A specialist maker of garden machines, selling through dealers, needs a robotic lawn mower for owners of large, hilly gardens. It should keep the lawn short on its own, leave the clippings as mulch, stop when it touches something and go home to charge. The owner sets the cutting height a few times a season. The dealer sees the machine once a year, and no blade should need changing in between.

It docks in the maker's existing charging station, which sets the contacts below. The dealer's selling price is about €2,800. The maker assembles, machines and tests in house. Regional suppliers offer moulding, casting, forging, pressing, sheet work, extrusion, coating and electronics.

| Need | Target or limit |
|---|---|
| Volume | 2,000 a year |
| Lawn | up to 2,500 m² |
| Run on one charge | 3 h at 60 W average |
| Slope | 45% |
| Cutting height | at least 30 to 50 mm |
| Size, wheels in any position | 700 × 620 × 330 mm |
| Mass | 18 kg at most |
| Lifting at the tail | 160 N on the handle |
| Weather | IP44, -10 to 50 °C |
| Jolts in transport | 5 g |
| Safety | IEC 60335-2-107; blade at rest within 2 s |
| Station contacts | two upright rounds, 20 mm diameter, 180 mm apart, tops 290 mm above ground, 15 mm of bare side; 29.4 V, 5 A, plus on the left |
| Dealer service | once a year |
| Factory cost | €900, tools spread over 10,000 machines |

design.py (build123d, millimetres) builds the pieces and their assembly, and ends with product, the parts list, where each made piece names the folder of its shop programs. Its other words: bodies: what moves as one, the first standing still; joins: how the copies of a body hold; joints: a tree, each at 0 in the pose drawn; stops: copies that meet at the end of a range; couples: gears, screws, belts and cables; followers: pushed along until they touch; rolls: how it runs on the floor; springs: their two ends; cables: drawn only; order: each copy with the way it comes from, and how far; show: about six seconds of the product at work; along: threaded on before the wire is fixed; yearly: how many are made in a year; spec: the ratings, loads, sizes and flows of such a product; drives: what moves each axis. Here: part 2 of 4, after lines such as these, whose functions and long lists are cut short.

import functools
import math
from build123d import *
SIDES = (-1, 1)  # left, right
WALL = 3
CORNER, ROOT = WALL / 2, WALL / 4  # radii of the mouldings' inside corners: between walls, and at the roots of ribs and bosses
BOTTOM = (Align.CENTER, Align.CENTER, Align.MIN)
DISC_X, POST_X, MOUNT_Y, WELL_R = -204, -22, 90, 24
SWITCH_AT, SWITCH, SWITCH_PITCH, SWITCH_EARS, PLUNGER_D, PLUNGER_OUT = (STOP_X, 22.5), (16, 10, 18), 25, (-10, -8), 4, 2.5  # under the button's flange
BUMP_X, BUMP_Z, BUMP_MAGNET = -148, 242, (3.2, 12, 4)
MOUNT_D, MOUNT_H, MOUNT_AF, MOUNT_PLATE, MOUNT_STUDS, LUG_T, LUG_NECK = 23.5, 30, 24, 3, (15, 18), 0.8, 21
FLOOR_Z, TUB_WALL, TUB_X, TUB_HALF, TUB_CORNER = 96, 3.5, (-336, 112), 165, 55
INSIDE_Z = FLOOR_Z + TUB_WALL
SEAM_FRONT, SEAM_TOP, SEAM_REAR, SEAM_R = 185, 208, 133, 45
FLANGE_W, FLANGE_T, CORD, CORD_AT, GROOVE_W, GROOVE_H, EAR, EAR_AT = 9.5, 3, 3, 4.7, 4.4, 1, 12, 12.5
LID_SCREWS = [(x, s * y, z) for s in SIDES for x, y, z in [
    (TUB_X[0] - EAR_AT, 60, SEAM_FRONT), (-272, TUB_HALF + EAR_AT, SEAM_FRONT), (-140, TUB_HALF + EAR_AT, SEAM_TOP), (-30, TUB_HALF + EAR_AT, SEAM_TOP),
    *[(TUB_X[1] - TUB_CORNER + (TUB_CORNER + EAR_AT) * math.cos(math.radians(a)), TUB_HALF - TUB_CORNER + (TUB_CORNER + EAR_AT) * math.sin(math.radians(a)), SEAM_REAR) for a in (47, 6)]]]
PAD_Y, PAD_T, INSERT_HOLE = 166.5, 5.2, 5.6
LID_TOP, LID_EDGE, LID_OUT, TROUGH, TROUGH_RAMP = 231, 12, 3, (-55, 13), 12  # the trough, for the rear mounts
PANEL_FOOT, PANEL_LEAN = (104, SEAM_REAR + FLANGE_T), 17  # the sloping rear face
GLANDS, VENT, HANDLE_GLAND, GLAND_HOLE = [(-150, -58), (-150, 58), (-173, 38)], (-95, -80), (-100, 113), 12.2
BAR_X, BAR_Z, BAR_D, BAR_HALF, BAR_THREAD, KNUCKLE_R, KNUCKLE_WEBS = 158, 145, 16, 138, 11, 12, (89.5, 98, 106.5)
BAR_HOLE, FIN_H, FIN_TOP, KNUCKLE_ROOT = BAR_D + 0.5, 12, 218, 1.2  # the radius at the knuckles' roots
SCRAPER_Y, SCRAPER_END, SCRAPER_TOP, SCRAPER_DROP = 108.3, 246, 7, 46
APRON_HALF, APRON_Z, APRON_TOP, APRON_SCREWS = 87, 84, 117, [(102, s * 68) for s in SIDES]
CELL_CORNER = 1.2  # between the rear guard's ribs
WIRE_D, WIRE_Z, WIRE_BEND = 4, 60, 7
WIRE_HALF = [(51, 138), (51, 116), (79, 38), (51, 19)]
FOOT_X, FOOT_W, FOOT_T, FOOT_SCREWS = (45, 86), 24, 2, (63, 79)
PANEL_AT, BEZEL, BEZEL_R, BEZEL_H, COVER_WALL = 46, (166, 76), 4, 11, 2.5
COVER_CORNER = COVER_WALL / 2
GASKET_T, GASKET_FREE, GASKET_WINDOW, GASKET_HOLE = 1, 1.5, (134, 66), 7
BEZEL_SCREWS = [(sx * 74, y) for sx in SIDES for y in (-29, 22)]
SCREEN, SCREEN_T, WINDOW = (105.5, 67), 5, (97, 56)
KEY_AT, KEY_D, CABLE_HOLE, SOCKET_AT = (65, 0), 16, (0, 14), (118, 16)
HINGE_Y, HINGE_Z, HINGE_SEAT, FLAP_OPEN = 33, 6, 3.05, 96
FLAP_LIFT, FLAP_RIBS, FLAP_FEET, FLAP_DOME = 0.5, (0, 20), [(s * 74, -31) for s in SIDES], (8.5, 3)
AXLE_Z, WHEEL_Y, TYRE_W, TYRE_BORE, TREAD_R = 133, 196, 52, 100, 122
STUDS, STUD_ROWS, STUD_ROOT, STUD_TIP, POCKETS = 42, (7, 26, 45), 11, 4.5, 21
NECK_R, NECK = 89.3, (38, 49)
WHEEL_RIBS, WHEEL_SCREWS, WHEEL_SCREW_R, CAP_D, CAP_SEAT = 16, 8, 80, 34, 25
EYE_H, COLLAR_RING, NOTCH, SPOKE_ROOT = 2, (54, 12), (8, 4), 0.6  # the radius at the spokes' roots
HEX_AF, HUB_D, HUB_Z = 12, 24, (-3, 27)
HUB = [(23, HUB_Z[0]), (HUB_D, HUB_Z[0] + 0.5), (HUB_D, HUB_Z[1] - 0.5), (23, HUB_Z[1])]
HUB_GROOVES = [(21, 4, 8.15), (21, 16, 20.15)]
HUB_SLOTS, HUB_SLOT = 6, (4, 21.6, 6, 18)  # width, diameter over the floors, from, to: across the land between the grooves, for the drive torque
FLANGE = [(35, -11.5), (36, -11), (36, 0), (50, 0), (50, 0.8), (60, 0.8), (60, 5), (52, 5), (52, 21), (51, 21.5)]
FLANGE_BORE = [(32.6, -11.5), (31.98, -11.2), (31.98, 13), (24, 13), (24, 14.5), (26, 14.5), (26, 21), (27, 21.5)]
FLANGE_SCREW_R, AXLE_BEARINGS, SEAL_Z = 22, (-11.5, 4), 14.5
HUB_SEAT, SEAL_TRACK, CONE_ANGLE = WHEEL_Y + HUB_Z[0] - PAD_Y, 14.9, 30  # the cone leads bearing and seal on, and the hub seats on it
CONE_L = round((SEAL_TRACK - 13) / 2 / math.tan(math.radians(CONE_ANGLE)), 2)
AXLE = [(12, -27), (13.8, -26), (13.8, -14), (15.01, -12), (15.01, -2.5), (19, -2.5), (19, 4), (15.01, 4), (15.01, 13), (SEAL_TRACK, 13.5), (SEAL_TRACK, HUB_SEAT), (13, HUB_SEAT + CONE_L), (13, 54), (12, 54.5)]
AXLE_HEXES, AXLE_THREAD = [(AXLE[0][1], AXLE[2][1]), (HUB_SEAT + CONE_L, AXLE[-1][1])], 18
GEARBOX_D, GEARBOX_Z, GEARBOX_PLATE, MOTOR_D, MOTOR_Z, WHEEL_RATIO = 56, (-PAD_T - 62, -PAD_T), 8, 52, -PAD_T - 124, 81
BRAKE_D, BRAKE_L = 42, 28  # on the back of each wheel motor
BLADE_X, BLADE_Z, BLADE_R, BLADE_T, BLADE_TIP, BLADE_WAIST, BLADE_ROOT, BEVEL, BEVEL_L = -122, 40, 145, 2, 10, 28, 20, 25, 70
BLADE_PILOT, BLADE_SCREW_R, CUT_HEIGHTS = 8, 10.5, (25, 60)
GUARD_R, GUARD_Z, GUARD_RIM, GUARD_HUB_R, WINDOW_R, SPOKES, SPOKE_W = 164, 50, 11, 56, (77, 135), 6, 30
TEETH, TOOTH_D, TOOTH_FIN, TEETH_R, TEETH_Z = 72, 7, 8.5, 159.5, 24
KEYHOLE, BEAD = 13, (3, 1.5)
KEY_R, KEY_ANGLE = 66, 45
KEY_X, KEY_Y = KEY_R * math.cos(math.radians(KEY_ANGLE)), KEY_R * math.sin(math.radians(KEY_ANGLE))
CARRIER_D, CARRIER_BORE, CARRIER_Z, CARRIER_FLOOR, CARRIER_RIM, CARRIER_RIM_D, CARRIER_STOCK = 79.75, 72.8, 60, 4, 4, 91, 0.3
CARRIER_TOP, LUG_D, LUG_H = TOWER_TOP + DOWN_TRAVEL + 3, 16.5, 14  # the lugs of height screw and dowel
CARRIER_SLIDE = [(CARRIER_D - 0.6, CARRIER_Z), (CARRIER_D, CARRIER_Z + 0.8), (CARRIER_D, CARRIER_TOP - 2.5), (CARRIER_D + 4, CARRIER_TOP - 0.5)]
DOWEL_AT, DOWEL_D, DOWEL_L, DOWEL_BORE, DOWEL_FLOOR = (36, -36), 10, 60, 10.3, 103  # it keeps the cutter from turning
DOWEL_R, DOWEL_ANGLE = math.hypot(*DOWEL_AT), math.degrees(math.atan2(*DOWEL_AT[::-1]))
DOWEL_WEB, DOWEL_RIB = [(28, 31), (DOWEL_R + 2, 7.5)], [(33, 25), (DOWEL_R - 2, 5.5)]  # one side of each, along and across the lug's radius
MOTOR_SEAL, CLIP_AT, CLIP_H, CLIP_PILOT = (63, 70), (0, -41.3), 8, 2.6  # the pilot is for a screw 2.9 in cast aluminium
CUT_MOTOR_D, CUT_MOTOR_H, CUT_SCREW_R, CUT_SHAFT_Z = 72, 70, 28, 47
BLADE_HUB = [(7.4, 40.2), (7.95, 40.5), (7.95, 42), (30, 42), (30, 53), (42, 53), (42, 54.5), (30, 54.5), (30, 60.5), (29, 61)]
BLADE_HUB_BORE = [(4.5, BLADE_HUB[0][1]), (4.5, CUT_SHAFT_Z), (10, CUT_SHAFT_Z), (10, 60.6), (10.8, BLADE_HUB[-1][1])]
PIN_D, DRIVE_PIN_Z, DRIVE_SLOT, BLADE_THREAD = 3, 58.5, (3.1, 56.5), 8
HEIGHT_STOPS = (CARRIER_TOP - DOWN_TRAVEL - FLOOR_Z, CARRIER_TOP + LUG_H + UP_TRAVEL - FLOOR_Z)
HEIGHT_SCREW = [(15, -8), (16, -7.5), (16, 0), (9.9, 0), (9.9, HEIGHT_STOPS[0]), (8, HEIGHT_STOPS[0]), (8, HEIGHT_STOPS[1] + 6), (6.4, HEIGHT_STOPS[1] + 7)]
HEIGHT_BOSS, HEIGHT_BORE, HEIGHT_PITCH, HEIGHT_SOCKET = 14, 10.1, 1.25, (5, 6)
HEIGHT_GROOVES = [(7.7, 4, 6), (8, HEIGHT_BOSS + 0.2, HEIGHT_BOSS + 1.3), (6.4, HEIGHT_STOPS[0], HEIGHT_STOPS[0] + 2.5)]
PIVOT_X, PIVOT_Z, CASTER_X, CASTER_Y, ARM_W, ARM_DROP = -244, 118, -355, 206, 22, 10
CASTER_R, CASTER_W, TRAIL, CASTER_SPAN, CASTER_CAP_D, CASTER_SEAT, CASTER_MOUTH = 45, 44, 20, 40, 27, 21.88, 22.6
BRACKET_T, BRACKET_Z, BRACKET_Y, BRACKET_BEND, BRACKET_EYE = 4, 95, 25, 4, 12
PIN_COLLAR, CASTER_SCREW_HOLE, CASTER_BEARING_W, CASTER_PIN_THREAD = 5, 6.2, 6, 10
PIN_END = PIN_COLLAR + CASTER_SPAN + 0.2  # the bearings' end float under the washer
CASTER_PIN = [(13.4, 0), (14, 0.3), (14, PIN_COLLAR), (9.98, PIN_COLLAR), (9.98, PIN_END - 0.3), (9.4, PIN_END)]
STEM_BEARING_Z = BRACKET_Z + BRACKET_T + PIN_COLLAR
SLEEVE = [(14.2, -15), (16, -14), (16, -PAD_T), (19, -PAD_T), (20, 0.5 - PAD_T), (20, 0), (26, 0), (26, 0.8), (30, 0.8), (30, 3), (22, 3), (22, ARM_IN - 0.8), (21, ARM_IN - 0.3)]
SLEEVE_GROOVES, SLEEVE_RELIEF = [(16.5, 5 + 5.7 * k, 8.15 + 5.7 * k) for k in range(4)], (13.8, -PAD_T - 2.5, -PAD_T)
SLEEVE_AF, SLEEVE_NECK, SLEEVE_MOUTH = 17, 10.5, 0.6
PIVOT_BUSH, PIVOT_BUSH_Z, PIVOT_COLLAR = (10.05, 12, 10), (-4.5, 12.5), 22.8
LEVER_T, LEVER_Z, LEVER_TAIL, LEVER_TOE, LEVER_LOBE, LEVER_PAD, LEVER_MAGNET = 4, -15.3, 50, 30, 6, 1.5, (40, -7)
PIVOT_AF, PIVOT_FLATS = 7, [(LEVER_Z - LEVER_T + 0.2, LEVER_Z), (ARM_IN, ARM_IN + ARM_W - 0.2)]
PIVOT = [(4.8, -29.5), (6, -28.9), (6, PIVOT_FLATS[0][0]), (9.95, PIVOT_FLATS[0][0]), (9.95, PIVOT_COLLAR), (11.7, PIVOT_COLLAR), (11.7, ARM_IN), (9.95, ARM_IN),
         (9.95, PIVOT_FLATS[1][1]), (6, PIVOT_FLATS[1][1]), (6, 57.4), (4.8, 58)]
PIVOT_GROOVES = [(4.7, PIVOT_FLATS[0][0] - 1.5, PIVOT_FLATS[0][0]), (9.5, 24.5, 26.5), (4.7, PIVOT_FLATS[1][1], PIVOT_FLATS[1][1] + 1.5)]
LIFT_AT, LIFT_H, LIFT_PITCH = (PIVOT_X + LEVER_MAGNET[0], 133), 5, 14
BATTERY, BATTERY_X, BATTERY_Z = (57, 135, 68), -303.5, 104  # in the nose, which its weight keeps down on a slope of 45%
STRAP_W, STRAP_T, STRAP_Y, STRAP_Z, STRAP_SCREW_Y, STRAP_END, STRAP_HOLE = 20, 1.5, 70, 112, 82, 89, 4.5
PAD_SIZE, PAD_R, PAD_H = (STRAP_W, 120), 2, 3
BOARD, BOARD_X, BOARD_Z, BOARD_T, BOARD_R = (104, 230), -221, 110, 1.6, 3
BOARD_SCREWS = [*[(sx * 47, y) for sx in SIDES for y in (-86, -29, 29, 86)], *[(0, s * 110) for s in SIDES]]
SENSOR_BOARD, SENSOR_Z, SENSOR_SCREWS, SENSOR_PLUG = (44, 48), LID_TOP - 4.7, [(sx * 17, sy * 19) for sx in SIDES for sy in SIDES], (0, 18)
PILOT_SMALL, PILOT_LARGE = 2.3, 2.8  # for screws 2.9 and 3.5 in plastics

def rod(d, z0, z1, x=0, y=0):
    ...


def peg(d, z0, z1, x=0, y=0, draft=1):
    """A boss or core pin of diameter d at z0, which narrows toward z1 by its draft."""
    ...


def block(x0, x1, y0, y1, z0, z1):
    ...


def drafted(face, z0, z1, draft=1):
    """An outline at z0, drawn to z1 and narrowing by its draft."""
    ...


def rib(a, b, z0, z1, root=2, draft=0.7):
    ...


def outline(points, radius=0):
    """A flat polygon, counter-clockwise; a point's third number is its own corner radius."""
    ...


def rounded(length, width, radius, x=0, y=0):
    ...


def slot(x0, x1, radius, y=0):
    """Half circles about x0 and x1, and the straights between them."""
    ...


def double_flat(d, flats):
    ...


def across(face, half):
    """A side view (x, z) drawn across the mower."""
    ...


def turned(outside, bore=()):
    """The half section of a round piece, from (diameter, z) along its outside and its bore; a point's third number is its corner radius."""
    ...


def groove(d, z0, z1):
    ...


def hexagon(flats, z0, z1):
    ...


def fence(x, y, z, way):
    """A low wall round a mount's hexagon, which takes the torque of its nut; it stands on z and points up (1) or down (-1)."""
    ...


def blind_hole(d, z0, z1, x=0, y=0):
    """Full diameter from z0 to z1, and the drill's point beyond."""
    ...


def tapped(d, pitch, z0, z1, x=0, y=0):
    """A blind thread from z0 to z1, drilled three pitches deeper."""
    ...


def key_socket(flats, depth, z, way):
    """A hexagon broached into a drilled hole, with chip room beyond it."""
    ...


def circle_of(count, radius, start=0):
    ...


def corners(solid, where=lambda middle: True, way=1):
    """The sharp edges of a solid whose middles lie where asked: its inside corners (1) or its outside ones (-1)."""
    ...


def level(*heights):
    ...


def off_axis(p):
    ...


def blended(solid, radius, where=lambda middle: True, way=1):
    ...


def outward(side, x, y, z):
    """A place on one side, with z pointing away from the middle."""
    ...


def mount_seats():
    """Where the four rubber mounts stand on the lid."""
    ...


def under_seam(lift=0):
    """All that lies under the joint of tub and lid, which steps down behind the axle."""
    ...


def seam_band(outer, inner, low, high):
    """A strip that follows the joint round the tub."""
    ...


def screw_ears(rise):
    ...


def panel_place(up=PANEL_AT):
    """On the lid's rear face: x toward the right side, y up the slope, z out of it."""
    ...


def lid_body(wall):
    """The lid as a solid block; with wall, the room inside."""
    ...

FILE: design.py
def make_lid(drilled=True):
    roof = LID_TOP - WALL + 0.5
    web = outline([(88, SEAM_REAR, 0), (BAR_X + KNUCKLE_R + 0.4, SEAM_REAR, 0), (BAR_X + KNUCKLE_R, BAR_Z + KNUCKLE_R - 1, KNUCKLE_R), (88, 172, 0)])
    edge = lambda z, out: (PANEL_FOOT[0] - (z - PANEL_FOOT[1]) * math.tan(math.radians(PANEL_LEAN)) + out, z)
    fin = outline([edge(160, -1), edge(160, FIN_H), (*edge(FIN_TOP, FIN_H), 6), edge(FIN_TOP, -1)])  # beside the flap
    with BuildPart() as lid:
        add(lid_body(0).cut(under_seam()))
        add(seam_band(FLANGE_W, None, 0, FLANGE_T))
        fillet(corners(lid.part), CORNER)
        # The handle's two knuckles
        add([across(web, 120) & rib((80, s * y), (180, s * y), SEAM_REAR, 175, 3.4, 0.5) for s in SIDES for y in KNUCKLE_WEBS])
        add([across(fin, 120) & rib((60, s * KNUCKLE_WEBS[0]), (180, s * KNUCKLE_WEBS[0]), SEAM_REAR, FIN_TOP, 3.4, 0.5) for s in SIDES])
        add([block(TUB_X[1], BAR_X + KNUCKLE_R - 1, s * KNUCKLE_WEBS[0], s * KNUCKLE_WEBS[-1], SEAM_REAR, SEAM_REAR + FLANGE_T) for s in SIDES])
        fillet(corners(lid.part, lambda p: p.Z > SEAM_REAR + FLANGE_T - 0.1), KNUCKLE_ROOT)
        add(screw_ears(FLANGE_T))
        add([lid_body(WALL), seam_band(CORD_AT + GROOVE_W / 2, CORD_AT - GROOVE_W / 2, -1, GROOVE_H)], mode=Mode.SUBTRACT)
        add([*[fence(*seat, 1) for seat in mount_seats()], *[peg(6.2, roof, z, BUMP_X + x, y) for x, y in SENSOR_SCREWS for z in (SENSOR_Z, SENSOR_Z + 11)]])
        add([rib((DISC_X + s * 15, -135), (DISC_X + s * 15, 135), roof, roof - 7) for s in SIDES] + [rib((DISC_X - 15, s * (MOUNT_Y + 15)), (TROUGH[0] - TROUGH_RAMP - 8, s * (MOUNT_Y + 15)), roof, roof - 5) for s in SIDES])
        fillet(corners(lid.part, level(LID_TOP - WALL)), ROOT)
        add([*[rod(6.2, z - WALL, z, x, y) for x, y, z in mount_seats()], *[peg(PILOT_SMALL, SENSOR_Z, SENSOR_Z + 8.6, BUMP_X + x, y, 0.5) for x, y in SENSOR_SCREWS],
             *[rod(GLAND_HOLE, LID_TOP - WALL, LID_TOP, *p) for p in (*GLANDS, VENT)], *[rod(4.5, z, z + FLANGE_T, x, y) for x, y, z in LID_SCREWS]], mode=Mode.SUBTRACT)
        if drilled:
            add([panel_place() * rod(d, -WALL - 1, 1, *p) for p, d in panel_holes()], mode=Mode.SUBTRACT)
        add(outward(1, BAR_X, 0, BAR_Z) * rod(BAR_HOLE, -120, 120), mode=Mode.SUBTRACT)
    return lid.part


def panel_holes():
    return [*[(p, 3.2) for p in BEZEL_SCREWS], (CABLE_HOLE, 14), (SOCKET_AT, 16.5)]


def make_lid_cord():
    with BuildPart() as cord:
        add(seam_band(CORD_AT + CORD / 2, CORD_AT - CORD / 2, -CORD / 2, CORD / 2))
    return cord.part


def bezel_body(wall):
    """Its top edge is round about the flap's hinge."""
    x, y = BEZEL[0] / 2 - wall, BEZEL[1] / 2 - wall
    side = outline([(-y - 1, 0, 0), (y + 0.15, 0, 0), (y, BEZEL_H - wall, BEZEL_H - HINGE_Z - wall), (-y - 1, BEZEL_H - wall, 0)])
    return drafted(rounded(2 * x, 2 * y + 4, BEZEL_R - wall, 0, 2), 0, BEZEL_H - wall) & Solid.extrude(Plane.YZ.offset(-100) * side, (200, 0, 0))


def make_screen_bezel():
    roof = BEZEL_H - COVER_WALL
    with BuildPart() as bezel:
        add(bezel_body(0))
        room = blended(bezel_body(COVER_WALL), COVER_CORNER, lambda p: p.Z > 1, -1)
        add(room.cut(*[block(s * (BEZEL[0] / 2 - 6), s * 90, HINGE_Y - 4, 40, HINGE_Z - 3.5, BEZEL_H) for s in SIDES]), mode=Mode.SUBTRACT)
        add([peg(6.4, roof + 0.5, -GASKET_T, *p) for p in BEZEL_SCREWS])
        fillet(corners(bezel.part, lambda p: p.Y < HINGE_Y - 6), ROOT)
        add([*[peg(PILOT_SMALL, -GASKET_T, roof, *p, draft=0.5) for p in BEZEL_SCREWS], drafted(rounded(*WINDOW, 1), roof, BEZEL_H, -20), rod(KEY_D + 0.4, BEZEL_H - 0.8, BEZEL_H, *KEY_AT), rod(5, roof, BEZEL_H, *KEY_AT)], mode=Mode.SUBTRACT)
        add([Location((s * BEZEL[0] / 2, HINGE_Y, HINGE_Z), (0, -90 * s, 0)) * rod(HINGE_SEAT, -1, 7) for s in SIDES], mode=Mode.SUBTRACT)
    return bezel.part


def make_bezel_gasket():
    with BuildPart() as gasket:
        extrude(rounded(*BEZEL, BEZEL_R), GASKET_FREE)
        extrude(rounded(*GASKET_WINDOW, BEZEL_R), GASKET_FREE, mode=Mode.SUBTRACT)
        add([rod(GASKET_HOLE, 0, GASKET_FREE, *p) for p in BEZEL_SCREWS], mode=Mode.SUBTRACT)
    return gasket.part


def make_screen_flap():
    """Its plate ends short of the hinge, so that the shell's tail is what stops it."""
    half, under, top, low = BEZEL[0] / 2 + 0.5, BEZEL_H + FLAP_LIFT, BEZEL_H + COVER_WALL, -BEZEL[1] / 2
    dome = lambda r, h, z: (Pos(0, low + 1.5, z + h / 2 - r * r / 2 / h) * Solid.make_sphere((r * r + h * h) / 2 / h)) & block(-r, r, low - r, low + 2 * r, z, z + h + 1)
    cheek = outline([(low, HINGE_Z + 1, 0), (HINGE_Y - 8, HINGE_Z + 1, 0), (HINGE_Y - 4, HINGE_Z - 4, 2), (HINGE_Y + 3.9, HINGE_Z - 4, 3), (HINGE_Y + 4, top, 4), (low, top, 0)])
    with BuildPart() as flap:
        extrude(Pos(0, 0, under) * outline([(-half - 1, low), (-55, low), (-55, low - 5), (-9, low - 5), (0, low - 10), (9, low - 5), (55, low - 5), (55, low), (half + 1, low), (half + 1, HINGE_Y - 2.5), (-half - 1, HINGE_Y - 2.5)]), top - under)
        add([Solid.extrude(Plane.YZ.offset(-100) * cheek, (200, 0, 0)) & rib((s * (half + 1.25), low - 2), (s * (half + 1.25), 42), top, 0, 2.5, 0.5) for s in SIDES])
        fillet(corners(flap.part, lambda p: level(under)(p) and p.Y < 0), (top - under) / 2)
        add([*[block(-half - 1, half + 1, y - 0.6, y + 0.6, BEZEL_H + 0.1, under) for y in FLAP_RIBS], rod(KEY_D + 7, BEZEL_H + 0.1, under, *KEY_AT), *[rod(6, BEZEL_H, under, *p) for p in FLAP_FEET]])
        add(dome(*FLAP_DOME, top))  # for a finger under the tab
        add([dome(FLAP_DOME[0] - 0.8, FLAP_DOME[1], under), rod(KEY_D + 2, BEZEL_H, top, *KEY_AT), rod(5, BEZEL_H, top, -28, -12)], mode=Mode.SUBTRACT)
        add(Location((0, HINGE_Y, HINGE_Z), (0, 90, 0)) * rod(3.2, -100, 100), mode=Mode.SUBTRACT)
    return flap.part


def make_handle_bar():
    with BuildPart() as bar:
        revolve(turned([(BAR_D - 1, -BAR_HALF), (BAR_D, 0.5 - BAR_HALF), (BAR_D, BAR_HALF - 0.5), (BAR_D - 1, BAR_HALF)]), Axis.Z)
        add([tapped(5, 0.8, s * BAR_HALF, s * (BAR_HALF - BAR_THREAD)) for s in SIDES], mode=Mode.SUBTRACT)
    return bar.part


def scraper_socket():
    depth = BAR_HALF - SCRAPER_Y
    return Rot(0, 90, 0) * peg(BAR_D + 0.6, 0, depth, draft=0.5).fuse(rod(5.5, depth, depth + 3.5))


def make_scraper():
    """A socket for the bar's end along x, with the paddle under it (-y); the tongue lies under the knuckle and keeps it from turning."""
    reach, socket, under = SCRAPER_END - SCRAPER_Y, BAR_HALF - SCRAPER_Y, SEAM_REAR - BAR_Z - 0.1
    paddle = outline([(-16, under - 1, 0), (-16, -SCRAPER_DROP + 6, 4), (6, -SCRAPER_DROP, 6), (reach - 6, -SCRAPER_DROP + 4, 16), (reach, -SCRAPER_TOP - 1, 0), (2, -SCRAPER_TOP - 1, 0), (2, under - 1, 0)])
    ribs = [piece for z in SIDES for piece in (rib((socket, -SCRAPER_TOP - 1.5), (reach, -SCRAPER_TOP - 1.5), 0, 10 * z, 3), rib((-17, under - 1.6), (4, under - 1.6), 0, 8 * z, 3.2, 0.5),
                                               rib((socket - 8, -9), (socket - 8, 4 - SCRAPER_DROP), 0, 5 * z))]
    with BuildPart() as scraper:
        Box(3 * reach, 3 * SCRAPER_DROP, WALL)
        add(ribs)
        fillet(corners(scraper.part), CORNER)
        extrude(paddle, 2 * WALL, both=True, mode=Mode.INTERSECT)
        add([*ribs, Rot(0, 90, 0) * Solid.revolve(turned([(BAR_D + 7, 0), (BAR_D + 7, socket - 3), (BAR_D + 4, socket + 1.5), (12, socket + 3.5)]), 360, Axis.Z)])
        add(scraper_socket(), mode=Mode.SUBTRACT)
    return scraper.part


def apron_body(wall):
    """The rear guard's bowed wedge with its two lugs; with wall, the room under it."""
    front, half, rear = TUB_X[1] + 2 + wall, APRON_HALF - 0.2 - 1.2 * wall, BAR_X + KNUCKLE_R - wall
    points = [(rear - 7, half), (front, half), (front, -half), (rear - 7, -half)]
    plan = Face(Wire([*Wire.make_polygon(points, close=False).edges(), Edge.make_three_point_arc(points[3], (rear, 0), points[0])]))
    bow = lambda x, z: Wire([Edge.make_three_point_arc((x - 10, -95, z), (x, 0, z), (x - 10, 95, z))])
    slope = Shell.make_loft([bow(100, APRON_TOP + 17 - 1.2 * wall), bow(184, APRON_Z - 3 - 1.2 * wall)], ruled=True).face()
    wedge = drafted(plan, APRON_Z - wall, APRON_TOP - 1.3 * wall, 0.7) & Solid.extrude(slope, (0, 0, -80))
    lugs = [drafted(rounded(30 - 2 * wall, 18 - 2 * wall, 4 - wall / 2, x + 6, y), APRON_Z - wall, FLOOR_Z - wall) for x, y in APRON_SCREWS]
    return wedge.fuse(*lugs)


def make_rear_guard():
    """The ribbed apron under the handle, which keeps toes from the blade. It hangs on the bar."""
    cheek = outline([(BAR_X - 28, APRON_Z, 0), (BAR_X + KNUCKLE_R + 1, APRON_Z, 0), (BAR_X + KNUCKLE_R, BAR_Z + KNUCKLE_R, KNUCKLE_R - 0.5), (BAR_X - KNUCKLE_R, BAR_Z + KNUCKLE_R, KNUCKLE_R - 0.5), (BAR_X - 26, APRON_TOP - 6, 0)])
    ribs = [rib((100, y), (180, y), APRON_TOP, APRON_Z - 4, 2.2, 0.5) for y in (-50, -25, 0, 25, 50)] + [rib((142, -90), (142, 90), APRON_TOP, APRON_Z - 4, 2.2, 0.5)]
    edge = lambda y: BAR_X + KNUCKLE_R - 7 * (y / APRON_HALF) ** 2
    with BuildPart() as guard:
        add(apron_body(0))
        add([across(cheek, 100) & rib((100, s * (APRON_HALF - 1.8)), (180, s * (APRON_HALF - 1.8)), APRON_Z, 160, 3.8, 0.5) for s in SIDES])
        fillet(corners(guard.part, lambda p: abs(p.Y) < APRON_HALF - 3), CORNER)
        add([rib((edge(y) - 2, y), (edge(y) + 2.5, y), APRON_Z, APRON_Z + 5, 2.6, 3) for y in range(-75, 76, 25)])  # nubs on the rear edge
        add([blended(cell, CELL_CORNER, lambda p: p.Z > APRON_Z - 2, -1) for cell in apron_body(WALL).cut(*ribs).solids()], mode=Mode.SUBTRACT)
        add([*[rod(4, FLOOR_Z - WALL, FLOOR_Z, *p) for p in APRON_SCREWS], outward(1, BAR_X, 0, BAR_Z) * rod(BAR_HOLE, -100, 100)], mode=Mode.SUBTRACT)
    return guard.part


def wire_points():
    half = [(*WIRE_HALF[0], FLOOR_Z - 0.5), *[(x, y, WIRE_Z) for x, y in WIRE_HALF]]
    return half + [(x, -y, z) for x, y, z in half[::-1]]


def make_guard_wire():
    with BuildPart() as wire:
        with BuildLine() as path:
            points = [Vector(p) for p in wire_points()]
            last = points[0]
            for a, b, c in zip(points, points[1:], points[2:]):
                into, out = (b - a).normalized(), (c - b).normalized()
                back = WIRE_BEND * math.tan(math.radians(into.get_angle(out)) / 2)
                Line(last, b - into * back)
                TangentArc(b - into * back, last := b + out * back, tangent=into)
            Line(last, points[-1])
        with BuildSketch(Plane(points[0])):
            Circle(WIRE_D / 2)
        sweep(path=path.wire())
    return wire.part


def make_wire_foot():
    with BuildPart() as foot:
        extrude(rounded(FOOT_X[1] - FOOT_X[0], FOOT_W, 4, sum(FOOT_X) / 2), FOOT_T)
        add([rod(4, 0, FOOT_T, x) for x in FOOT_SCREWS] + [rod(WIRE_D + 0.2, 0, FOOT_T, WIRE_HALF[0][0])], mode=Mode.SUBTRACT)
    return foot.part


def strap_top():
    return BATTERY_Z + BATTERY[2] + 0.7 * PAD_H


def make_battery_strap():
    """A hat of strip over the pack, bent at one thickness."""
    t, end, top = STRAP_T, STRAP_END, strap_top()
    under = [(end, STRAP_Z, 0), (STRAP_Y, STRAP_Z, 2 * t), (STRAP_Y, top, t)]
    over = [(STRAP_Y + t, top + t, 2 * t), (STRAP_Y + t, STRAP_Z + t, t), (end, STRAP_Z + t, 0)]
    flip = lambda points: [(-y, z, r) for y, z, r in points[::-1]]
    with BuildPart() as strap:
        extrude(Plane.YZ * outline(under + flip(under) + flip(over) + over), STRAP_W / 2, both=True)
        add([rod(STRAP_HOLE, STRAP_Z, STRAP_Z + t, 0, s * STRAP_SCREW_Y) for s in SIDES], mode=Mode.SUBTRACT)
    return strap.part


def make_battery_pad():
    with BuildPart() as pad:
        extrude(rounded(*PAD_SIZE, PAD_R), PAD_H)
    return pad.part


def make_main_board():
    with BuildPart() as board:
        extrude(rounded(*BOARD, BOARD_R), BOARD_T)
        add([rod(3.2, 0, BOARD_T, *p) for p in BOARD_SCREWS], mode=Mode.SUBTRACT)
    return board.part


def make_sensor_board():
    with BuildPart() as board:
        extrude(rounded(*SENSOR_BOARD, BOARD_R), BOARD_T)
        add([rod(3.2, 0, BOARD_T, *p) for p in SENSOR_SCREWS], mode=Mode.SUBTRACT)
    return board.part


# ---------------------------------------------------------------- Drive wheels
def make_tyre():
    """Studded, cored from the inboard side, with a narrow neck that disc and ring squeeze."""
    stud = Solid.make_cone(STUD_ROOT / 2, STUD_TIP / 2, AXLE_Z - TREAD_R + 1, Plane((TREAD_R - 1, 0, 0), z_dir=(1, 0, 0)))
    stud = stud.chamfer(1, None, stud.edges().sort_by(Axis.X)[-1:])
    pocket = drafted(outline([(105, -12.5), (115, -14), (116, 0), (115, 14), (105, 12.5), (105.8, 0)]), 0, TYRE_W - 6)
    with BuildPart() as tyre:
        revolve(turned([(2 * TREAD_R - 3, 0), (2 * TREAD_R, 1.5), (2 * TREAD_R, TYRE_W - 1.5), (2 * TREAD_R - 3, TYRE_W)],
                       [(2 * TYRE_BORE + 1.5, 0), (2 * TYRE_BORE, NECK[0] - 0.6), (2 * NECK_R, NECK[0] - 0.6), (2 * NECK_R, NECK[1] + 0.6, 2.5), (2 * TYRE_BORE - 1, NECK[1] + 0.6), (2 * TYRE_BORE - 1, TYRE_W)]), Axis.Z)
        add([Rot(0, 0, 90 + (k + row / 2) * 360 / STUDS) * Pos(0, 0, z) * stud for row, z in enumerate(STUD_ROWS) for k in range(STUDS)])
        with PolarLocations(0, POCKETS):
            add(pocket, mode=Mode.SUBTRACT)
    return tyre.part


def hub_keys():
    """The disc's plastic in the slots of the hub."""
    width, floor, z0, z1 = HUB_SLOT
    return [Rot(0, 0, 360 * k / HUB_SLOTS) * block(floor / 2, HUB_D / 2 + 1, -width / 2, width / 2, z0, z1) for k in range(HUB_SLOTS)]


def make_wheel_hub():
    with BuildPart() as hub:
        revolve(turned(HUB), Axis.Z)
        add([hexagon(HEX_AF + 0.05, *HUB_Z), peg(SEAL_TRACK, HUB_Z[0], HUB_Z[0] + 2 * CONE_L, draft=CONE_ANGLE), *[groove(*g) for g in HUB_GROOVES], *hub_keys()], mode=Mode.SUBTRACT)
    return hub.part


def make_wheel_disc():
    face, rim, drum = TYRE_W - 4, TYRE_BORE - 0.8, NECK_R - 0.2
    spoke = outline([(CAP_D / 2 - 2, face - 1), (drum - 1, face - 1), (drum - 1, face + 2), (CAP_D / 2 - 2, face + 3)])
    with BuildPart() as disc:
        revolve(turned([(HUB_D + 5.6, HUB_Z[0] + 1), (HUB_D + 7.4, face - WALL, CORNER), (2 * drum - 6, face - WALL, CORNER), (2 * drum - 5.8, NECK[0]), (2 * drum - 0.4, NECK[0]), (2 * drum, NECK[1], CORNER),
                        (2 * rim, NECK[1]), (2 * rim, TYRE_W), (2 * drum - 4, TYRE_W), (2 * drum - 7, face, CORNER), (CAP_D - 1, face, CORNER), (CAP_D - 2, TYRE_W - 1)],
                       [(HUB_D, HUB_Z[0] + 1), (HUB_D, HUB_Z[1] - 0.5), (CAP_SEAT - 0.4, HUB_Z[1] - 0.5), (CAP_SEAT, TYRE_W - 5), (CAP_SEAT, TYRE_W - 1)]), Axis.Z)
        add([*[rod(HUB_D, z0, z1).cut(rod(d, z0, z1)) for d, z0, z1 in HUB_GROOVES], *hub_keys()])
        add(peg(COLLAR_RING[0], face - 1, COLLAR_RING[1], draft=0.5).cut(peg(COLLAR_RING[0] - 4.8, face - 1, COLLAR_RING[1], draft=-0.5)))
        fillet(corners(disc.part, level(face - WALL)), CORNER)
        with PolarLocations(0, WHEEL_RIBS, 180 / WHEEL_RIBS):
            add(across(spoke, 2) & rib((10, 0), (95, 0), face - 1, face + 5, 2.4, 3))
        with PolarLocations(0, WHEEL_SCREWS):
            add(across(outline([(14, face - 1), (14, 10), (WHEEL_SCREW_R - 12, NECK[0] + 1), (WHEEL_SCREW_R - 3, NECK[0] + 1), (WHEEL_SCREW_R - 3, face - 1)]), 3) & rib((5, 0), (95, 0), face - 1, 5, 2.3, 0.5))
            add([peg(8, face - 1, NECK[0], WHEEL_SCREW_R), peg(8, face - 1, face + EYE_H, WHEEL_SCREW_R)])
        fillet(corners(disc.part, lambda p: p.Z < face - 1 and off_axis(p) > HUB_D / 2 + 2), ROOT)
        fillet(corners(disc.part, lambda p: face - 1 < p.Z < face + 0.9), SPOKE_ROOT)
        with PolarLocations(0, WHEEL_SCREWS):
            add([peg(PILOT_LARGE, NECK[0], NECK[1], WHEEL_SCREW_R, draft=0.5), rod(4.5, NECK[1], face + EYE_H, WHEEL_SCREW_R)], mode=Mode.SUBTRACT)
    return disc.part


def make_clamp_ring():
    top, bore = NECK[0], 2 * WHEEL_SCREW_R - 14
    with BuildPart() as ring:
        revolve(turned([(2 * TYRE_BORE + 1.3, 3), (2 * TYRE_BORE - 0.1, top, WALL)], [(2 * TYRE_BORE - 4.2, 3), (2 * TYRE_BORE - 5.6, top - WALL, CORNER), (bore, top - WALL), (bore, top)]), Axis.Z)
        with PolarLocations(0, 2 * WHEEL_SCREWS, 180 / WHEEL_SCREWS / 2):
            add(across(outline([(bore / 2 + 2, top - 1), (TYRE_BORE - 1.5, top - 1), (TYRE_BORE - 1.5, top - 18)]), 2) & rib((70, 0), (105, 0), top, top - 20, 2))
        fillet(corners(ring.part), ROOT)
        with PolarLocations(0, WHEEL_SCREWS, 180 / WHEEL_SCREWS):
            add(block(bore / 2 - 2, bore / 2 + NOTCH[1], -NOTCH[0] / 2, NOTCH[0] / 2, top - WALL, top), mode=Mode.SUBTRACT)
        add([rod(d, top - WALL, z, *p) for p in circle_of(WHEEL_SCREWS, WHEEL_SCREW_R) for d, z in ((4, top), (7.5, top - COVER_WALL))], mode=Mode.SUBTRACT)
    return ring.part


def plug_cap(d, seat, depth, height):
    """A soft cap whose skirt is pressed into a bore below z = 0."""
    with BuildPart(mode=Mode.PRIVATE) as cap:
        revolve(turned([(seat - 0.6, -depth), (seat + 0.6, 0.8 - depth), (seat + 0.75, 0), (d, 0), (d - 0.2, height - 2.2), (d - 4, height - 0.6), (d / 2, height)],
                       [(seat - 3.8, -depth), (seat - 4.2, height - 2.8), (0, height - 2.4), (0, height)]), Axis.Z)
    return cap.part


def make_hub_cap():
    with BuildPart() as cap:
        add(plug_cap(CAP_D, CAP_SEAT, 7, 4.2))
    return cap.part


def make_output_flange():
    with BuildPart() as flange:
        revolve(turned(FLANGE, FLANGE_BORE), Axis.Z)
        add([rod(4.5, 0, FLANGE[-1][1], *p) for p in circle_of(4, FLANGE_SCREW_R, 45)], mode=Mode.SUBTRACT)
    return flange.part


def make_wheel_shaft():
    with BuildPart() as axle:
        revolve(turned(AXLE), Axis.Z)
        add([rod(16, z0, z1).cut(hexagon(HEX_AF, z0, z1)) for z0, z1 in AXLE_HEXES], mode=Mode.SUBTRACT)
        add(tapped(8, 1.25, AXLE[-1][1], AXLE[-1][1] - AXLE_THREAD), mode=Mode.SUBTRACT)
    return axle.part


def make_reducer_housing():
    z0, z1 = GEARBOX_Z
    recess, seat = FLANGE[0][1] - 0.2, FLANGE[2][0] + 0.05
    with BuildPart() as housing:
        extrude(Pos(0, 0, z1 - GEARBOX_PLATE) * rounded(GEARBOX_D, GEARBOX_D, 3), GEARBOX_PLATE - 1)
        add(block(-21, 21, -21, 21, z1 - 1, z1))
        revolve(turned([(GEARBOX_D - 3, z0), (GEARBOX_D - 1, z0 + 1), (GEARBOX_D - 1, z1 - GEARBOX_PLATE)]), Axis.Z)
        revolve(turned([(10, z0), (10, z0 + 4), (46, z0 + 4), (46, z1 - 14), (25, z1 - 14), (25, recess), (seat, recess), (seat, z1 - 0.8), (seat + 1.6, z1)]), Axis.Z, mode=Mode.SUBTRACT)
        add([rod(4, z1 - 10, z1, *p) for p in circle_of(4, FLANGE_SCREW_R, 45)], mode=Mode.SUBTRACT)
    return housing.part


def make_planet_carrier():
    z0, z1 = GEARBOX_Z[0] + 4.1, AXLE_HEXES[0][1] - 0.5
    with BuildPart() as carrier:
        revolve(turned([(45.9, z0), (45.9, GEARBOX_Z[1] - 14.1), (24.9, GEARBOX_Z[1] - 14.1), (24.9, z1)]), Axis.Z)
        add([hexagon(HEX_AF + 0.05, AXLE[0][1] - 1, z1), peg(HEX_AF + 2, z1, z1 - 1, draft=45), rod(8.1, z0, z0 + 12)], mode=Mode.SUBTRACT)
    return carrier.part


def make_wheel_stator():
    """With the spring-applied brake on its back."""
    z1 = GEARBOX_Z[0]
    with BuildPart() as stator:
        revolve(turned([(BRAKE_D, MOTOR_Z - BRAKE_L), (BRAKE_D, MOTOR_Z), (MOTOR_D - 4, MOTOR_Z), (MOTOR_D, MOTOR_Z + 2), (MOTOR_D, z1)], [(0, MOTOR_Z - BRAKE_L), (0, MOTOR_Z + 4), (8.05, MOTOR_Z + 4), (8.05, MOTOR_Z + 12), (27, MOTOR_Z + 12), (27, z1)]), Axis.Z)
    return stator.part


def make_wheel_rotor():
    z1 = GEARBOX_Z[0]
    with BuildPart() as rotor:
        revolve(turned([(8, MOTOR_Z + 4.1), (8, MOTOR_Z + 12.1), (26, MOTOR_Z + 12.1), (26, z1 - 0.1), (8, z1 - 0.1), (8, z1 + 15)]), Axis.Z)
    return rotor.part


# ---------------------------------------------------------------- Cutter
def blade_corners():
    """Round the star: each arm's two tip corners, then the waist with its radius."""
    tip = math.sqrt(BLADE_R**2 - (BLADE_TIP / 2) ** 2)
    arm = [(tip, -BLADE_TIP / 2, 1), (tip, BLADE_TIP / 2, 1), (BLADE_WAIST, BLADE_WAIST, BLADE_ROOT)]
    return [(*tuple(Vector(x, y).rotate(Axis.Z, 90 * k))[:2], r) for k in range(4) for x, y, r in arm]


def blade_edges():
    """The eight cutting edges, with the steel on their left: it mows in both senses."""
    corners, edges = [Vector(p[:2]) for p in blade_corners()], []
    for k in range(0, 12, 3):
        rise, fall = (corners[k] - corners[k - 1]).normalized(), (corners[k + 2] - corners[k + 1]).normalized()
        edges += [(corners[k] - rise * BEVEL_L, corners[k] + rise * 3), (corners[k + 1] - fall * 3, corners[k + 1] + fall * BEVEL_L)]
    return edges


def blade_flat():
    with BuildSketch(mode=Mode.PRIVATE) as flat:
        add(outline(blade_corners()))
        Circle(BLADE_PILOT / 2 + 0.05, mode=Mode.SUBTRACT)
        with PolarLocations(BLADE_SCREW_R, 4):
            Circle(4.5 / 2, mode=Mode.SUBTRACT)
    return flat.face()


def make_star_blade():
    wedge = Face(Wire.make_polygon([(0, 0), (3 / math.tan(math.radians(BEVEL)), 3), (0, 3)]))
    with BuildPart() as blade:
        extrude(blade_flat(), BLADE_T)
        for a, b in blade_edges():
            way = (b - a).normalized()
            extrude(Plane(a, x_dir=(-way.Y, way.X, 0), z_dir=way) * wedge, (b - a).length, dir=way, mode=Mode.SUBTRACT)
    return blade.part


def cross_pin(z):
    """Along x, through the axis."""
    return Location((0, 0, z), (0, 90, 0))


def make_blade_hub():
    """With a slinger that runs in the guard's dish; its slot takes the motor's drive pin."""
    seat = BLADE_Z + BLADE_T
    with BuildPart() as hub:
        revolve(turned(BLADE_HUB, BLADE_HUB_BORE), Axis.Z)
        add([*[tapped(4, 0.7, seat, seat + BLADE_THREAD, *p) for p in circle_of(4, BLADE_SCREW_R)], block(-16, 16, -DRIVE_SLOT[0] / 2, DRIVE_SLOT[0] / 2, DRIVE_SLOT[1], BLADE_HUB[-1][1])], mode=Mode.SUBTRACT)
    return hub.part


def guard_window(out=0):
    inner, outer, half = WINDOW_R[0] - out, WINDOW_R[1] + out, SPOKE_W / 2 - out
    with BuildSketch(mode=Mode.PRIVATE) as window:
        Circle(outer)
        Circle(inner, mode=Mode.SUBTRACT)
        apex = half / math.sin(math.pi / SPOKES)
        Polygon((apex, 0), *[(apex + 200 * math.cos(math.pi / SPOKES), s * 200 * math.sin(math.pi / SPOKES)) for s in SIDES], align=None, mode=Mode.INTERSECT)
        fillet(window.vertices(), 9 + out)
    return window.face()


def make_blade_guard():
    top, plate = GUARD_Z + GUARD_RIM, GUARD_Z + WALL
    fin = across(outline([(TEETH_R - TOOTH_FIN, GUARD_Z), (TEETH_R - 1, TEETH_Z + 3), (TEETH_R, TEETH_Z + 3), (TEETH_R, GUARD_Z)]), 2) & rib((BLADE_R, 0), (GUARD_R, 0), GUARD_Z, TEETH_Z, 2.8, 1)
    foot = block(BLADE_R, GUARD_R - 0.2, -TOOTH_D / 2 - 1, TOOTH_D / 2 + 1, GUARD_Z, GUARD_Z + 1)
    tooth = blended(foot.fuse(peg(TOOTH_D, GUARD_Z, TEETH_Z, TEETH_R, draft=3), fin), ROOT)
    with BuildPart() as guard:
        revolve(turned([(2 * GUARD_R, GUARD_Z), (2 * GUARD_R - 0.5, top), (2 * GUARD_R - 5, top), (2 * GUARD_R - 5.5, plate), (2 * GUARD_HUB_R + 3, plate), (2 * GUARD_HUB_R - 8, CARRIER_Z, CORNER + WALL)],
                       [(2 * GUARD_HUB_R, GUARD_Z), (2 * GUARD_HUB_R - 11, CARRIER_Z - WALL, CORNER), (32, CARRIER_Z - WALL), (32, CARRIER_Z)]), Axis.Z)
        with PolarLocations(0, SPOKES, 180 / SPOKES):
            add(drafted(guard_window(2.6), plate, top))
            add(drafted(guard_window(), GUARD_Z, top), mode=Mode.SUBTRACT)
        fillet(corners(guard.part), CORNER)
        with PolarLocations(0, TEETH):
            add(tooth)
        revolve(turned([(2 * (GUARD_HUB_R + BEAD[0]) + 0.6, GUARD_Z - BEAD[1]), (2 * (GUARD_HUB_R + BEAD[0]) + 1.6, GUARD_Z)], [(2 * GUARD_HUB_R + 1, GUARD_Z - BEAD[1]), (2 * GUARD_HUB_R, GUARD_Z)]), Axis.Z)
        add(peg(KEYHOLE + 2 * BEAD[0], GUARD_Z, GUARD_Z - BEAD[1], KEY_X, KEY_Y, 10))
        add([peg(KEYHOLE + 0.2, GUARD_Z - BEAD[1], top, KEY_X, KEY_Y), *[rod(4.5 if k % 2 else 8.2, CARRIER_Z - WALL, CARRIER_Z, *p) for k, p in enumerate(circle_of(8, CUT_SCREW_R))]], mode=Mode.SUBTRACT)
    return guard.part

def make_motor_carrier(machined=True):
    """A die-cast cup that takes the motor's heat out under the tub. Its turned outside slides in the tower's two bushes; one lug is the height screw's nut, the other holds the dowel."""
    top, floor, lug_top = CARRIER_TOP + CARRIER_RIM, CARRIER_Z + CARRIER_FLOOR, CARRIER_TOP + LUG_H
    arm, lugs = Rot(0, 0, KEY_ANGLE), [((KEY_X, KEY_Y), 6, 8), (DOWEL_AT, 9, DOWEL_D - 0.02)]  # place, cored and finished bore
    brace = Rot(0, 0, DOWEL_ANGLE)
    with BuildPart() as carrier:
        add(peg(CARRIER_D + 2 * CARRIER_STOCK, CARRIER_Z, CARRIER_TOP, draft=-0.5))
        if machined:
            revolve(turned([(CARRIER_RIM_D, CARRIER_Z), (CARRIER_RIM_D, CARRIER_SLIDE[-1][1])], CARRIER_SLIDE), Axis.Z, mode=Mode.SUBTRACT)
        add(drafted(rounded(10, 28, 1, 4.5 - CARRIER_RIM_D / 2), top, CARRIER_TOP))  # a flat for the gate
        add([peg(CARRIER_RIM_D, top, CARRIER_TOP), peg(6.9, top, top + CLIP_H, *CLIP_AT), arm * drafted(outline([(30, -24), (KEY_R, -8), (KEY_R, 8), (30, 24)]), top, CARRIER_TOP)])
        add([peg(LUG_D, top, z, *at) for at, _, _ in lugs for z in (CARRIER_TOP, lug_top)])
        add([arm * rib((40, s * 13), (KEY_R - 3, s * 5), top, top + 7, 2.6, 1.5) for s in SIDES])
        # The dowel's lug takes the twist of a comb that catches on a stone: a web and two ribs tie it to the rim
        add(brace * drafted(outline([*[(x, -y) for x, y in DOWEL_WEB], *DOWEL_WEB[::-1]]), top, CARRIER_TOP))
        add([brace * rib(*[(x, s * y) for x, y in DOWEL_RIB], top, top + 7, 3, 1.5) for s in SIDES])
        add([peg(CARRIER_BORE, floor, lug_top, draft=-1), rod(32.2, CARRIER_Z, floor), *[peg(cored, lug_top, CARRIER_TOP, *at, 1.5) for at, cored, _ in lugs],
             rod(MOTOR_SEAL[1] + 0.2, floor - 0.8, floor).cut(rod(MOTOR_SEAL[0] - 0.2, floor - 0.8, floor)), *[rod(4.5, CARRIER_Z, floor, *p) for p in circle_of(8, CUT_SCREW_R)]], mode=Mode.SUBTRACT)
        if machined:
            add([blind_hole(CLIP_PILOT, top + CLIP_H, top - 0.5, *CLIP_AT), *[rod(d, CARRIER_TOP, lug_top, *at) for at, _, d in lugs]], mode=Mode.SUBTRACT)
    return carrier.part


def make_blade_stator():
    face = CARRIER_Z + CARRIER_FLOOR
    top = face + CUT_MOTOR_H
    with BuildPart() as stator:
        revolve(turned([(32, face - 2), (32, face), (CUT_MOTOR_D, face), (CUT_MOTOR_D, top - 2), (CUT_MOTOR_D - 4, top)],
                       [(10.05, face - 2), (10.05, face + 11), (39, face + 11), (39, top - 14), (10.05, top - 14), (10.05, top - 4), (0, top - 4), (0, top)]), Axis.Z)
        add([rod(4, face, face + 10, *p) for p in circle_of(8, CUT_SCREW_R)], mode=Mode.SUBTRACT)
    return stator.part


def make_blade_rotor():
    face = CARRIER_Z + CARRIER_FLOOR
    top = face + CUT_MOTOR_H
    with BuildPart() as rotor:
        revolve(turned([(9.2, CUT_SHAFT_Z), (9.98, CUT_SHAFT_Z + 0.4), (9.98, face + 11.1), (38, face + 11.1), (38, top - 14.1), (9.98, top - 14.1), (9.98, top - 4.1)]), Axis.Z)
        add([rod(4, CUT_SHAFT_Z, CUT_SHAFT_Z + 8), cross_pin(DRIVE_PIN_Z) * rod(PIN_D, -6, 6)], mode=Mode.SUBTRACT)
    return rotor.part


def make_height_screw():
    """M8, turned by a 5 mm key through the guard; the O-ring's drag keeps it set."""
    with BuildPart() as screw:
        revolve(turned(HEIGHT_SCREW), Axis.Z)
        add([key_socket(*HEIGHT_SOCKET, HEIGHT_SCREW[0][1], 1), *[groove(*g) for g in HEIGHT_GROOVES], cross_pin(HEIGHT_STOPS[1] + PIN_D / 2) * rod(PIN_D, -5, 5)], mode=Mode.SUBTRACT)
    return screw.part


# ---------------------------------------------------------------- Casters
def arm_bore(end):
    """One half of the swivel's bore in the arm (y is up): bearing seat, shoulder and neck."""
    middle = STEM_BEARING_Z + CASTER_SPAN / 2 - PIVOT_Z
    bore = Solid.revolve(turned([(18.1, 0), (18.5, CASTER_SPAN / 2 - CASTER_BEARING_W), (CASTER_SEAT, CASTER_SPAN / 2 - CASTER_BEARING_W), (CASTER_SEAT, CASTER_SPAN / 2), (CASTER_MOUTH, CASTER_SPAN / 2 + 0.2), (CASTER_MOUTH, CASTER_SPAN / 2 + 3)]), 360, Axis.Z)
    return Location((CASTER_X - PIVOT_X, middle, 0), (-90 * end, 0, 0)) * bore


def make_caster_arm():
    """A truss from the pivot at the origin to the swivel; y is up."""
    tip, middle, half = CASTER_X - PIVOT_X, STEM_BEARING_Z + CASTER_SPAN / 2 - PIVOT_Z, CASTER_SPAN / 2 + 3
    top, low = [(-3, 10), (tip + 12, middle + 14)], [(-3, -10), (tip + 12, middle - 17)]
    along = lambda chord, f: tuple(a + (b - a) * f for a, b in zip(*chord))
    truss = [along(c, f) for c, f in ((top, 0.2), (low, 0.35), (top, 0.5), (low, 0.65), (top, 0.8))]
    waisted = [(28, -half), (29, 1 - half), (29, 12 - half), (25, 16 - half)]
    with BuildPart() as arm:
        extrude(outline([*top, *low[::-1]]), WALL / 2, both=True)
        for z in SIDES:
            add([peg(24, 0, z * (ARM_W / 2 - 0.5)), *[rib(*chord, 0, z * (ARM_W / 2 - 1), 2.8) for chord in (top, low)], *[rib(a, b, 0, z * (ARM_W / 2 - 2), 2) for a, b in zip(truss, truss[1:])]])
            add(Solid.revolve(turned([(19, z * WALL / 2, ROOT), (19.3, z * ARM_W / 2)]), 360, Axis.Z), mode=Mode.SUBTRACT)
            add([drafted(double_flat(14.6, 12), 0, z * ARM_W / 2, 0.5), rib((-10.5, 0), (10.5, 0), 0, z * (ARM_W / 2 - 2), 1.8)])
        add(Location((tip, middle, 0), (90, 0, 0)) * Solid.revolve(turned(waisted + [(d, -z) for d, z in waisted[::-1]]), 360, Axis.Z))
        fillet(corners(arm.part, lambda p: level(WALL / 2, -WALL / 2)(p) and off_axis(p) > 10), ROOT)
        add([*[drafted(double_flat(10.05, PIVOT_AF + 0.05), 0, z * ARM_W / 2, -0.5) for z in SIDES], *[arm_bore(end) for end in SIDES]], mode=Mode.SUBTRACT)
    return arm.part


def make_pivot_sleeve():
    """Its spigot has two flats that key it in the tub's wall, and takes the nut's load off the plastic."""
    z0, z1, bore = SLEEVE[0][1], SLEEVE[-1][1], PIVOT_BUSH[1] - 0.02
    with BuildPart() as sleeve:
        revolve(turned(SLEEVE, [(SLEEVE_NECK, z0), (SLEEVE_NECK, PIVOT_BUSH_Z[0]), (bore, PIVOT_BUSH_Z[0]), (bore, z1 - SLEEVE_MOUTH), (bore + SLEEVE_MOUTH, z1)]), Axis.Z)
        add([*[groove(*g) for g in (*SLEEVE_GROOVES, SLEEVE_RELIEF)], *[block(-11, 11, s * SLEEVE_AF / 2, s * 11, -PAD_T, 0) for s in SIDES]], mode=Mode.SUBTRACT)
    return sleeve.part


def make_pivot_shaft():
    with BuildPart() as shaft:
        revolve(turned(PIVOT), Axis.Z)
        add([*[groove(*g) for g in PIVOT_GROOVES], *[block(-6, 6, s * PIVOT_AF / 2, s * 6, *span) for span in PIVOT_FLATS for s in SIDES]], mode=Mode.SUBTRACT)
    return shaft.part


def lever_lobes():
    """Centres of the tail, which bears on a pad of the tub's floor, and of the toe, which lands there when the caster has dropped."""
    low, drop = INSIDE_Z + LEVER_LOBE - PIVOT_Z, math.radians(ARM_DROP)
    return (LEVER_TAIL, low + LEVER_PAD), (-LEVER_TOE, (low + LEVER_TOE * math.sin(drop)) / math.cos(drop))


def make_lift_lever():
    tail, toe = lever_lobes()
    with BuildPart() as lever:
        with BuildSketch():
            for (x, y), r in (((0, 0), 10), (tail, LEVER_LOBE), (toe, LEVER_LOBE)):
                with Locations((x, y)):
                    Circle(r)
            Polygon((toe[0] - 2, toe[1] + 5), (toe[0] + 2, toe[1] - 4), (0, -11), (tail[0] - 1, tail[1] - 4), (tail[0] + 3, tail[1] + 5), (tail[0] - 8, 2), (0, 9), align=None)
        extrude(amount=LEVER_T)
        extrude(double_flat(10.2, PIVOT_AF + 0.2), LEVER_T, mode=Mode.SUBTRACT)
        add(rod(6.2, 0, LEVER_T, *LEVER_MAGNET), mode=Mode.SUBTRACT)
    return lever.part


def bracket_outlines():
    """The top plate in plan and the leg in side view, each up to the bend."""
    span, eye = (TRAIL - 6, TRAIL + 24), BRACKET_EYE
    edge, shoulder = BRACKET_Y - BRACKET_BEND, BRACKET_Z - BRACKET_BEND
    top = [(span[0], -edge, 0), (span[1], -edge, 0), (span[1], 8 - edge, 6), (6, eye + 5, eye), (-eye - 6, 6, eye - 2), (-6, -eye, 8), (span[0], 5 - edge, 3)]
    leg = [(span[1], shoulder, 0), (span[1], shoulder - 22, 20), (TRAIL + 6, CASTER_R - eye - 3, eye - 1), (TRAIL - eye - 5, CASTER_R - 4, eye - 2), (span[0] + 2, shoulder - 20, 20), (span[0], shoulder - 4, 0), (span[0], shoulder, 0)]
    return span, top, leg


def make_left_caster_bracket():
    span, top, leg = bracket_outlines()
    knee = Location((0, BRACKET_BEND - BRACKET_Y, BRACKET_Z - BRACKET_BEND), (0, 90, 0))
    with BuildPart() as bracket:
        extrude(Pos(0, 0, BRACKET_Z) * outline(top), BRACKET_T)
        extrude(Plane.XZ.offset(BRACKET_Y) * outline(leg), BRACKET_T)
        add(knee * (rod(2 * (BRACKET_BEND + BRACKET_T), *span).cut(rod(2 * BRACKET_BEND, *span)) & block(-10, 0, -10, 0, *span)))
        add([rod(CASTER_SCREW_HOLE, BRACKET_Z, BRACKET_Z + BRACKET_T), outward(-1, TRAIL, BRACKET_Y, CASTER_R) * rod(CASTER_SCREW_HOLE, 0, BRACKET_T)], mode=Mode.SUBTRACT)
    return bracket.part


def make_right_caster_bracket():
    with BuildPart() as bracket:
        add(mirror(make_left_caster_bracket(), Plane.XZ, mode=Mode.PRIVATE))
    return bracket.part


def make_caster_pin():
    """Serves as the swivel's stem and as the wheel's stub axle."""
    with BuildPart() as pin:
        revolve(turned(CASTER_PIN), Axis.Z)
        add([tapped(6, 1, 0, CASTER_PIN_THREAD), tapped(6, 1, PIN_END, PIN_END - CASTER_PIN_THREAD)], mode=Mode.SUBTRACT)
    return pin.part


def make_caster_wheel_half():
    """Two alike make a wheel: the pins of each go into the sockets of the other."""
    half, seat = CASTER_W / 2, CASTER_SPAN / 2
    with BuildPart() as shell:
        revolve(turned([(2 * CASTER_R, 0), (2 * CASTER_R - 2.4, half)]), Axis.Z)
        fillet(shell.edges().group_by(Axis.Z)[-1], 4)
        revolve(turned([(2 * CASTER_R - 6, 0), (2 * CASTER_R - 8.1, half - WALL, CORNER)], [(23.4, 0), (23.8, seat - 10, CORNER), (27.4, seat - 8), (28, half - WALL, CORNER)]), Axis.Z, mode=Mode.SUBTRACT)
        add(rod(28, half, seat + 3))
        with PolarLocations(0, 4):
            add([rib((10, 0), (CASTER_R - 2, 0), half - 2, 0, 2), peg(4.3, half - 2, 0, 30, draft=0.6)])
        add([peg(6.8, half - 2, 0, s * 30) for s in SIDES])
        fillet(corners(shell.part), ROOT)
        add([peg(3, 0, -3, 0, s * 30) for s in SIDES])
        add([*[peg(3.1, 0, half - 2.5, s * 30, draft=0.5) for s in SIDES], peg(18.5, seat - CASTER_BEARING_W, 0), peg(CASTER_SEAT + 0.06, seat, seat - CASTER_BEARING_W, draft=0.5), peg(CASTER_MOUTH, seat, seat + 3, draft=-0.5)], mode=Mode.SUBTRACT)
    return shell.part


def make_caster_cap():
    with BuildPart() as cap:
        add(plug_cap(CASTER_CAP_D, CASTER_MOUTH, 2.7, 5.2))
    return cap.part


# ---------------------------------------------------------------- Bought parts
def make_screw(d, length, kind):
    """cap: ISO 4762, button: ISO 7380, pan: ISO 7045, tapping: a pan head for plastics."""
    dome = (1.9 if d < 6 else 1.75) * d
    head = {"cap": [(1.5 * d + 1, 0), (1.5 * d + 1, 0.9 * d), (1.35 * d + 0.9, d)], "button": [(dome, 0), (dome, 0.08 * d), (0.9 * dome, 0.22 * d), (0.8 * d, 0.55 * d)]}.get(kind, [(1.88 * d, 0), (1.88 * d, 0.4 * d), (1.2 * d, 0.81 * d)])
    tip = [(0.2 * d, -length), (d, 0.8 * d - length)] if kind == "tapping" else [(0.8 * d, -length), (d, 0.12 * d - length)]
    top = head[-1][1]
    with BuildPart() as screw:
        revolve(turned([*tip, (d, 0), *head]), Axis.Z)
        if kind in ("cap", "button"):
            add(hexagon((0.75 if kind == "cap" else 0.6) * d, 0.45 * top, top), mode=Mode.SUBTRACT)
        else:
            add([Rot(0, 0, a) * block(-0.5 * d, 0.5 * d, -0.11 * d, 0.11 * d, 0.45 * top, top) for a in (0, 90)], mode=Mode.SUBTRACT)
    return screw.part


def make_nut(d, flats, height, crown=()):
    with BuildPart() as nut:
        add(hexagon(flats, 0, height))
        if crown:
            revolve(turned([(crown[0][0], height), *crown]), Axis.Z)
        add(rod(d, 0, 7.2 if crown else height), mode=Mode.SUBTRACT)
    return nut.part


def make_ring(bore, outside, z0, z1):
    with BuildPart() as ring:
        revolve(turned([(outside, z0), (outside, z1)], [(bore, z0), (bore, z1)]), Axis.Z)
    return ring.part


def make_slug(d, z0, z1):
    """A magnet, a plunger, a key."""
    with BuildPart() as slug:
        add(rod(d, z0, z1))
    return slug.part


def make_pin(d, length):
    with BuildPart() as pin:
        add(rod(d, 0, length))
        chamfer(pin.edges().filter_by(GeomType.CIRCLE), 0.1 * d)
    return pin.part


def make_e_clip(bore, outside, thickness):
    with BuildPart() as clip:
        add(rod(outside, 0, thickness))
        add([rod(bore, 0, thickness), block(0, outside, -0.43 * bore, 0.43 * bore, 0, thickness)], mode=Mode.SUBTRACT)
    return clip.part


def make_o_ring(bore, cord):
    with BuildPart() as ring:
        Torus((bore + cord) / 2, cord / 2)
    return ring.part


def make_gland(height, bore):
    with BuildPart() as gland:
        add([rod(12, -8, 5.5), hexagon(15, 0, 3.5)])
        revolve(turned([(16.7, 5.5 if bore else 3.5), (16.7, height - 5), (12, height)]), Axis.Z)
        if bore:
            add(rod(bore, -8, height), mode=Mode.SUBTRACT)
    return gland.part


def make_mount(z0, z1, stud):
    """The part between two heights of a rubber mount with hexagon plates; the upper stud has that length, and a negative one is a threaded hole."""
    with BuildPart() as mount:
        add([rod(6, -MOUNT_STUDS[0], 0), rod(MOUNT_D, 0, MOUNT_H), *[hexagon(MOUNT_AF, z, z + MOUNT_PLATE) for z in (0, MOUNT_H - MOUNT_PLATE)]])
        add(rod(6, MOUNT_H, MOUNT_H + stud), mode=Mode.ADD if stud > 0 else Mode.SUBTRACT)
        add(rod(2 * MOUNT_AF, z0, z1), mode=Mode.INTERSECT)
    return mount.part


def make_stop_switch():
    """Its face is z = 0, with two ears under it."""
    length, width, height = SWITCH
    with BuildPart() as switch:
        add([block(-length / 2, length / 2, -width / 2, width / 2, -height, 0), block(-SWITCH_PITCH / 2 - 3.5, SWITCH_PITCH / 2 + 3.5, -3.5, 3.5, *SWITCH_EARS)])
        add([rod(PLUNGER_D + 0.1, -8 - PLUNGER_OUT, 0), *[rod(3.2, *SWITCH_EARS, s * SWITCH_PITCH / 2) for s in SIDES]], mode=Mode.SUBTRACT)
    return switch.part


def make_cable_lug(screw, neck, barrel):
    with BuildPart() as lug:
        add([rod(2 * screw, 0, LUG_T), block(-neck - 1, 0, -barrel / 2, barrel / 2, 0, LUG_T), Location((-neck, 0, LUG_T - barrel / 2), (0, -90, 0)) * rod(barrel, 0, 6)])
        add(rod(screw + 0.3, 0, LUG_T), mode=Mode.SUBTRACT)
    return lug.part


def make_lead_clip():
    """A P-clip round both leads of the blade motor, which run along y; its tab lies on z = 0."""
    with BuildPart() as clip:
        add([block(-4, 9, -4, 4, 0, 2), Location((11, 4, 6), (90, 0, 0)) * rod(12, 0, 8)])
        add([rod(3.2, 0, 2), Location((11, 4, 6), (90, 0, 0)) * rod(9.6, 0, 8)], mode=Mode.SUBTRACT)
    return clip.part


def make_battery():
    """Seven cells in series, three side by side, in a sleeve."""
    with BuildPart() as pack:
        extrude(rounded(*BATTERY[:2], 9), BATTERY[2])
    return pack.part


def make_screen():
    with BuildPart() as screen:
        Box(*SCREEN, SCREEN_T, align=BOTTOM)
    return screen.part


def make_winter_socket():
    """With its cap on its tether; M16 x 1.5 through the panel."""
    with BuildPart() as socket:
        revolve(turned([(16, -15), (16, 0), (23, 0), (23, 2), (20, 2), (20, 9), (17, 11), (6, 11), (6, 12.5)]), Axis.Z)
        extrude(Plane.XZ * slot(-17, -5, 5.8, 6.4).cut(slot(-17, -5, 4.6, 6.4)), 1.5, both=True)
    return socket.part


def make_coil():
    with BuildPart() as coil:
        revolve(turned([(26, 0), (26, 3), (22, 3), (22, 17), (26, 17), (26, 20)]), Axis.Z)
    return coil.part


def make_lift_sensor():
    with BuildPart() as sensor:
        add([block(-11.5, 11.5, -4, 4, 0, 3), block(-11.5, 11.5, 4, 11, 0, LIFT_H)])
        add([rod(3.2, 0, 3, s * LIFT_PITCH / 2) for s in SIDES], mode=Mode.SUBTRACT)
    return sensor.part


# ---------------------------------------------------------------- Places
FLIP = Rot(180, 0, 0)
PANEL = panel_place()
BEZEL_AT = PANEL * Pos(0, 0, GASKET_T)
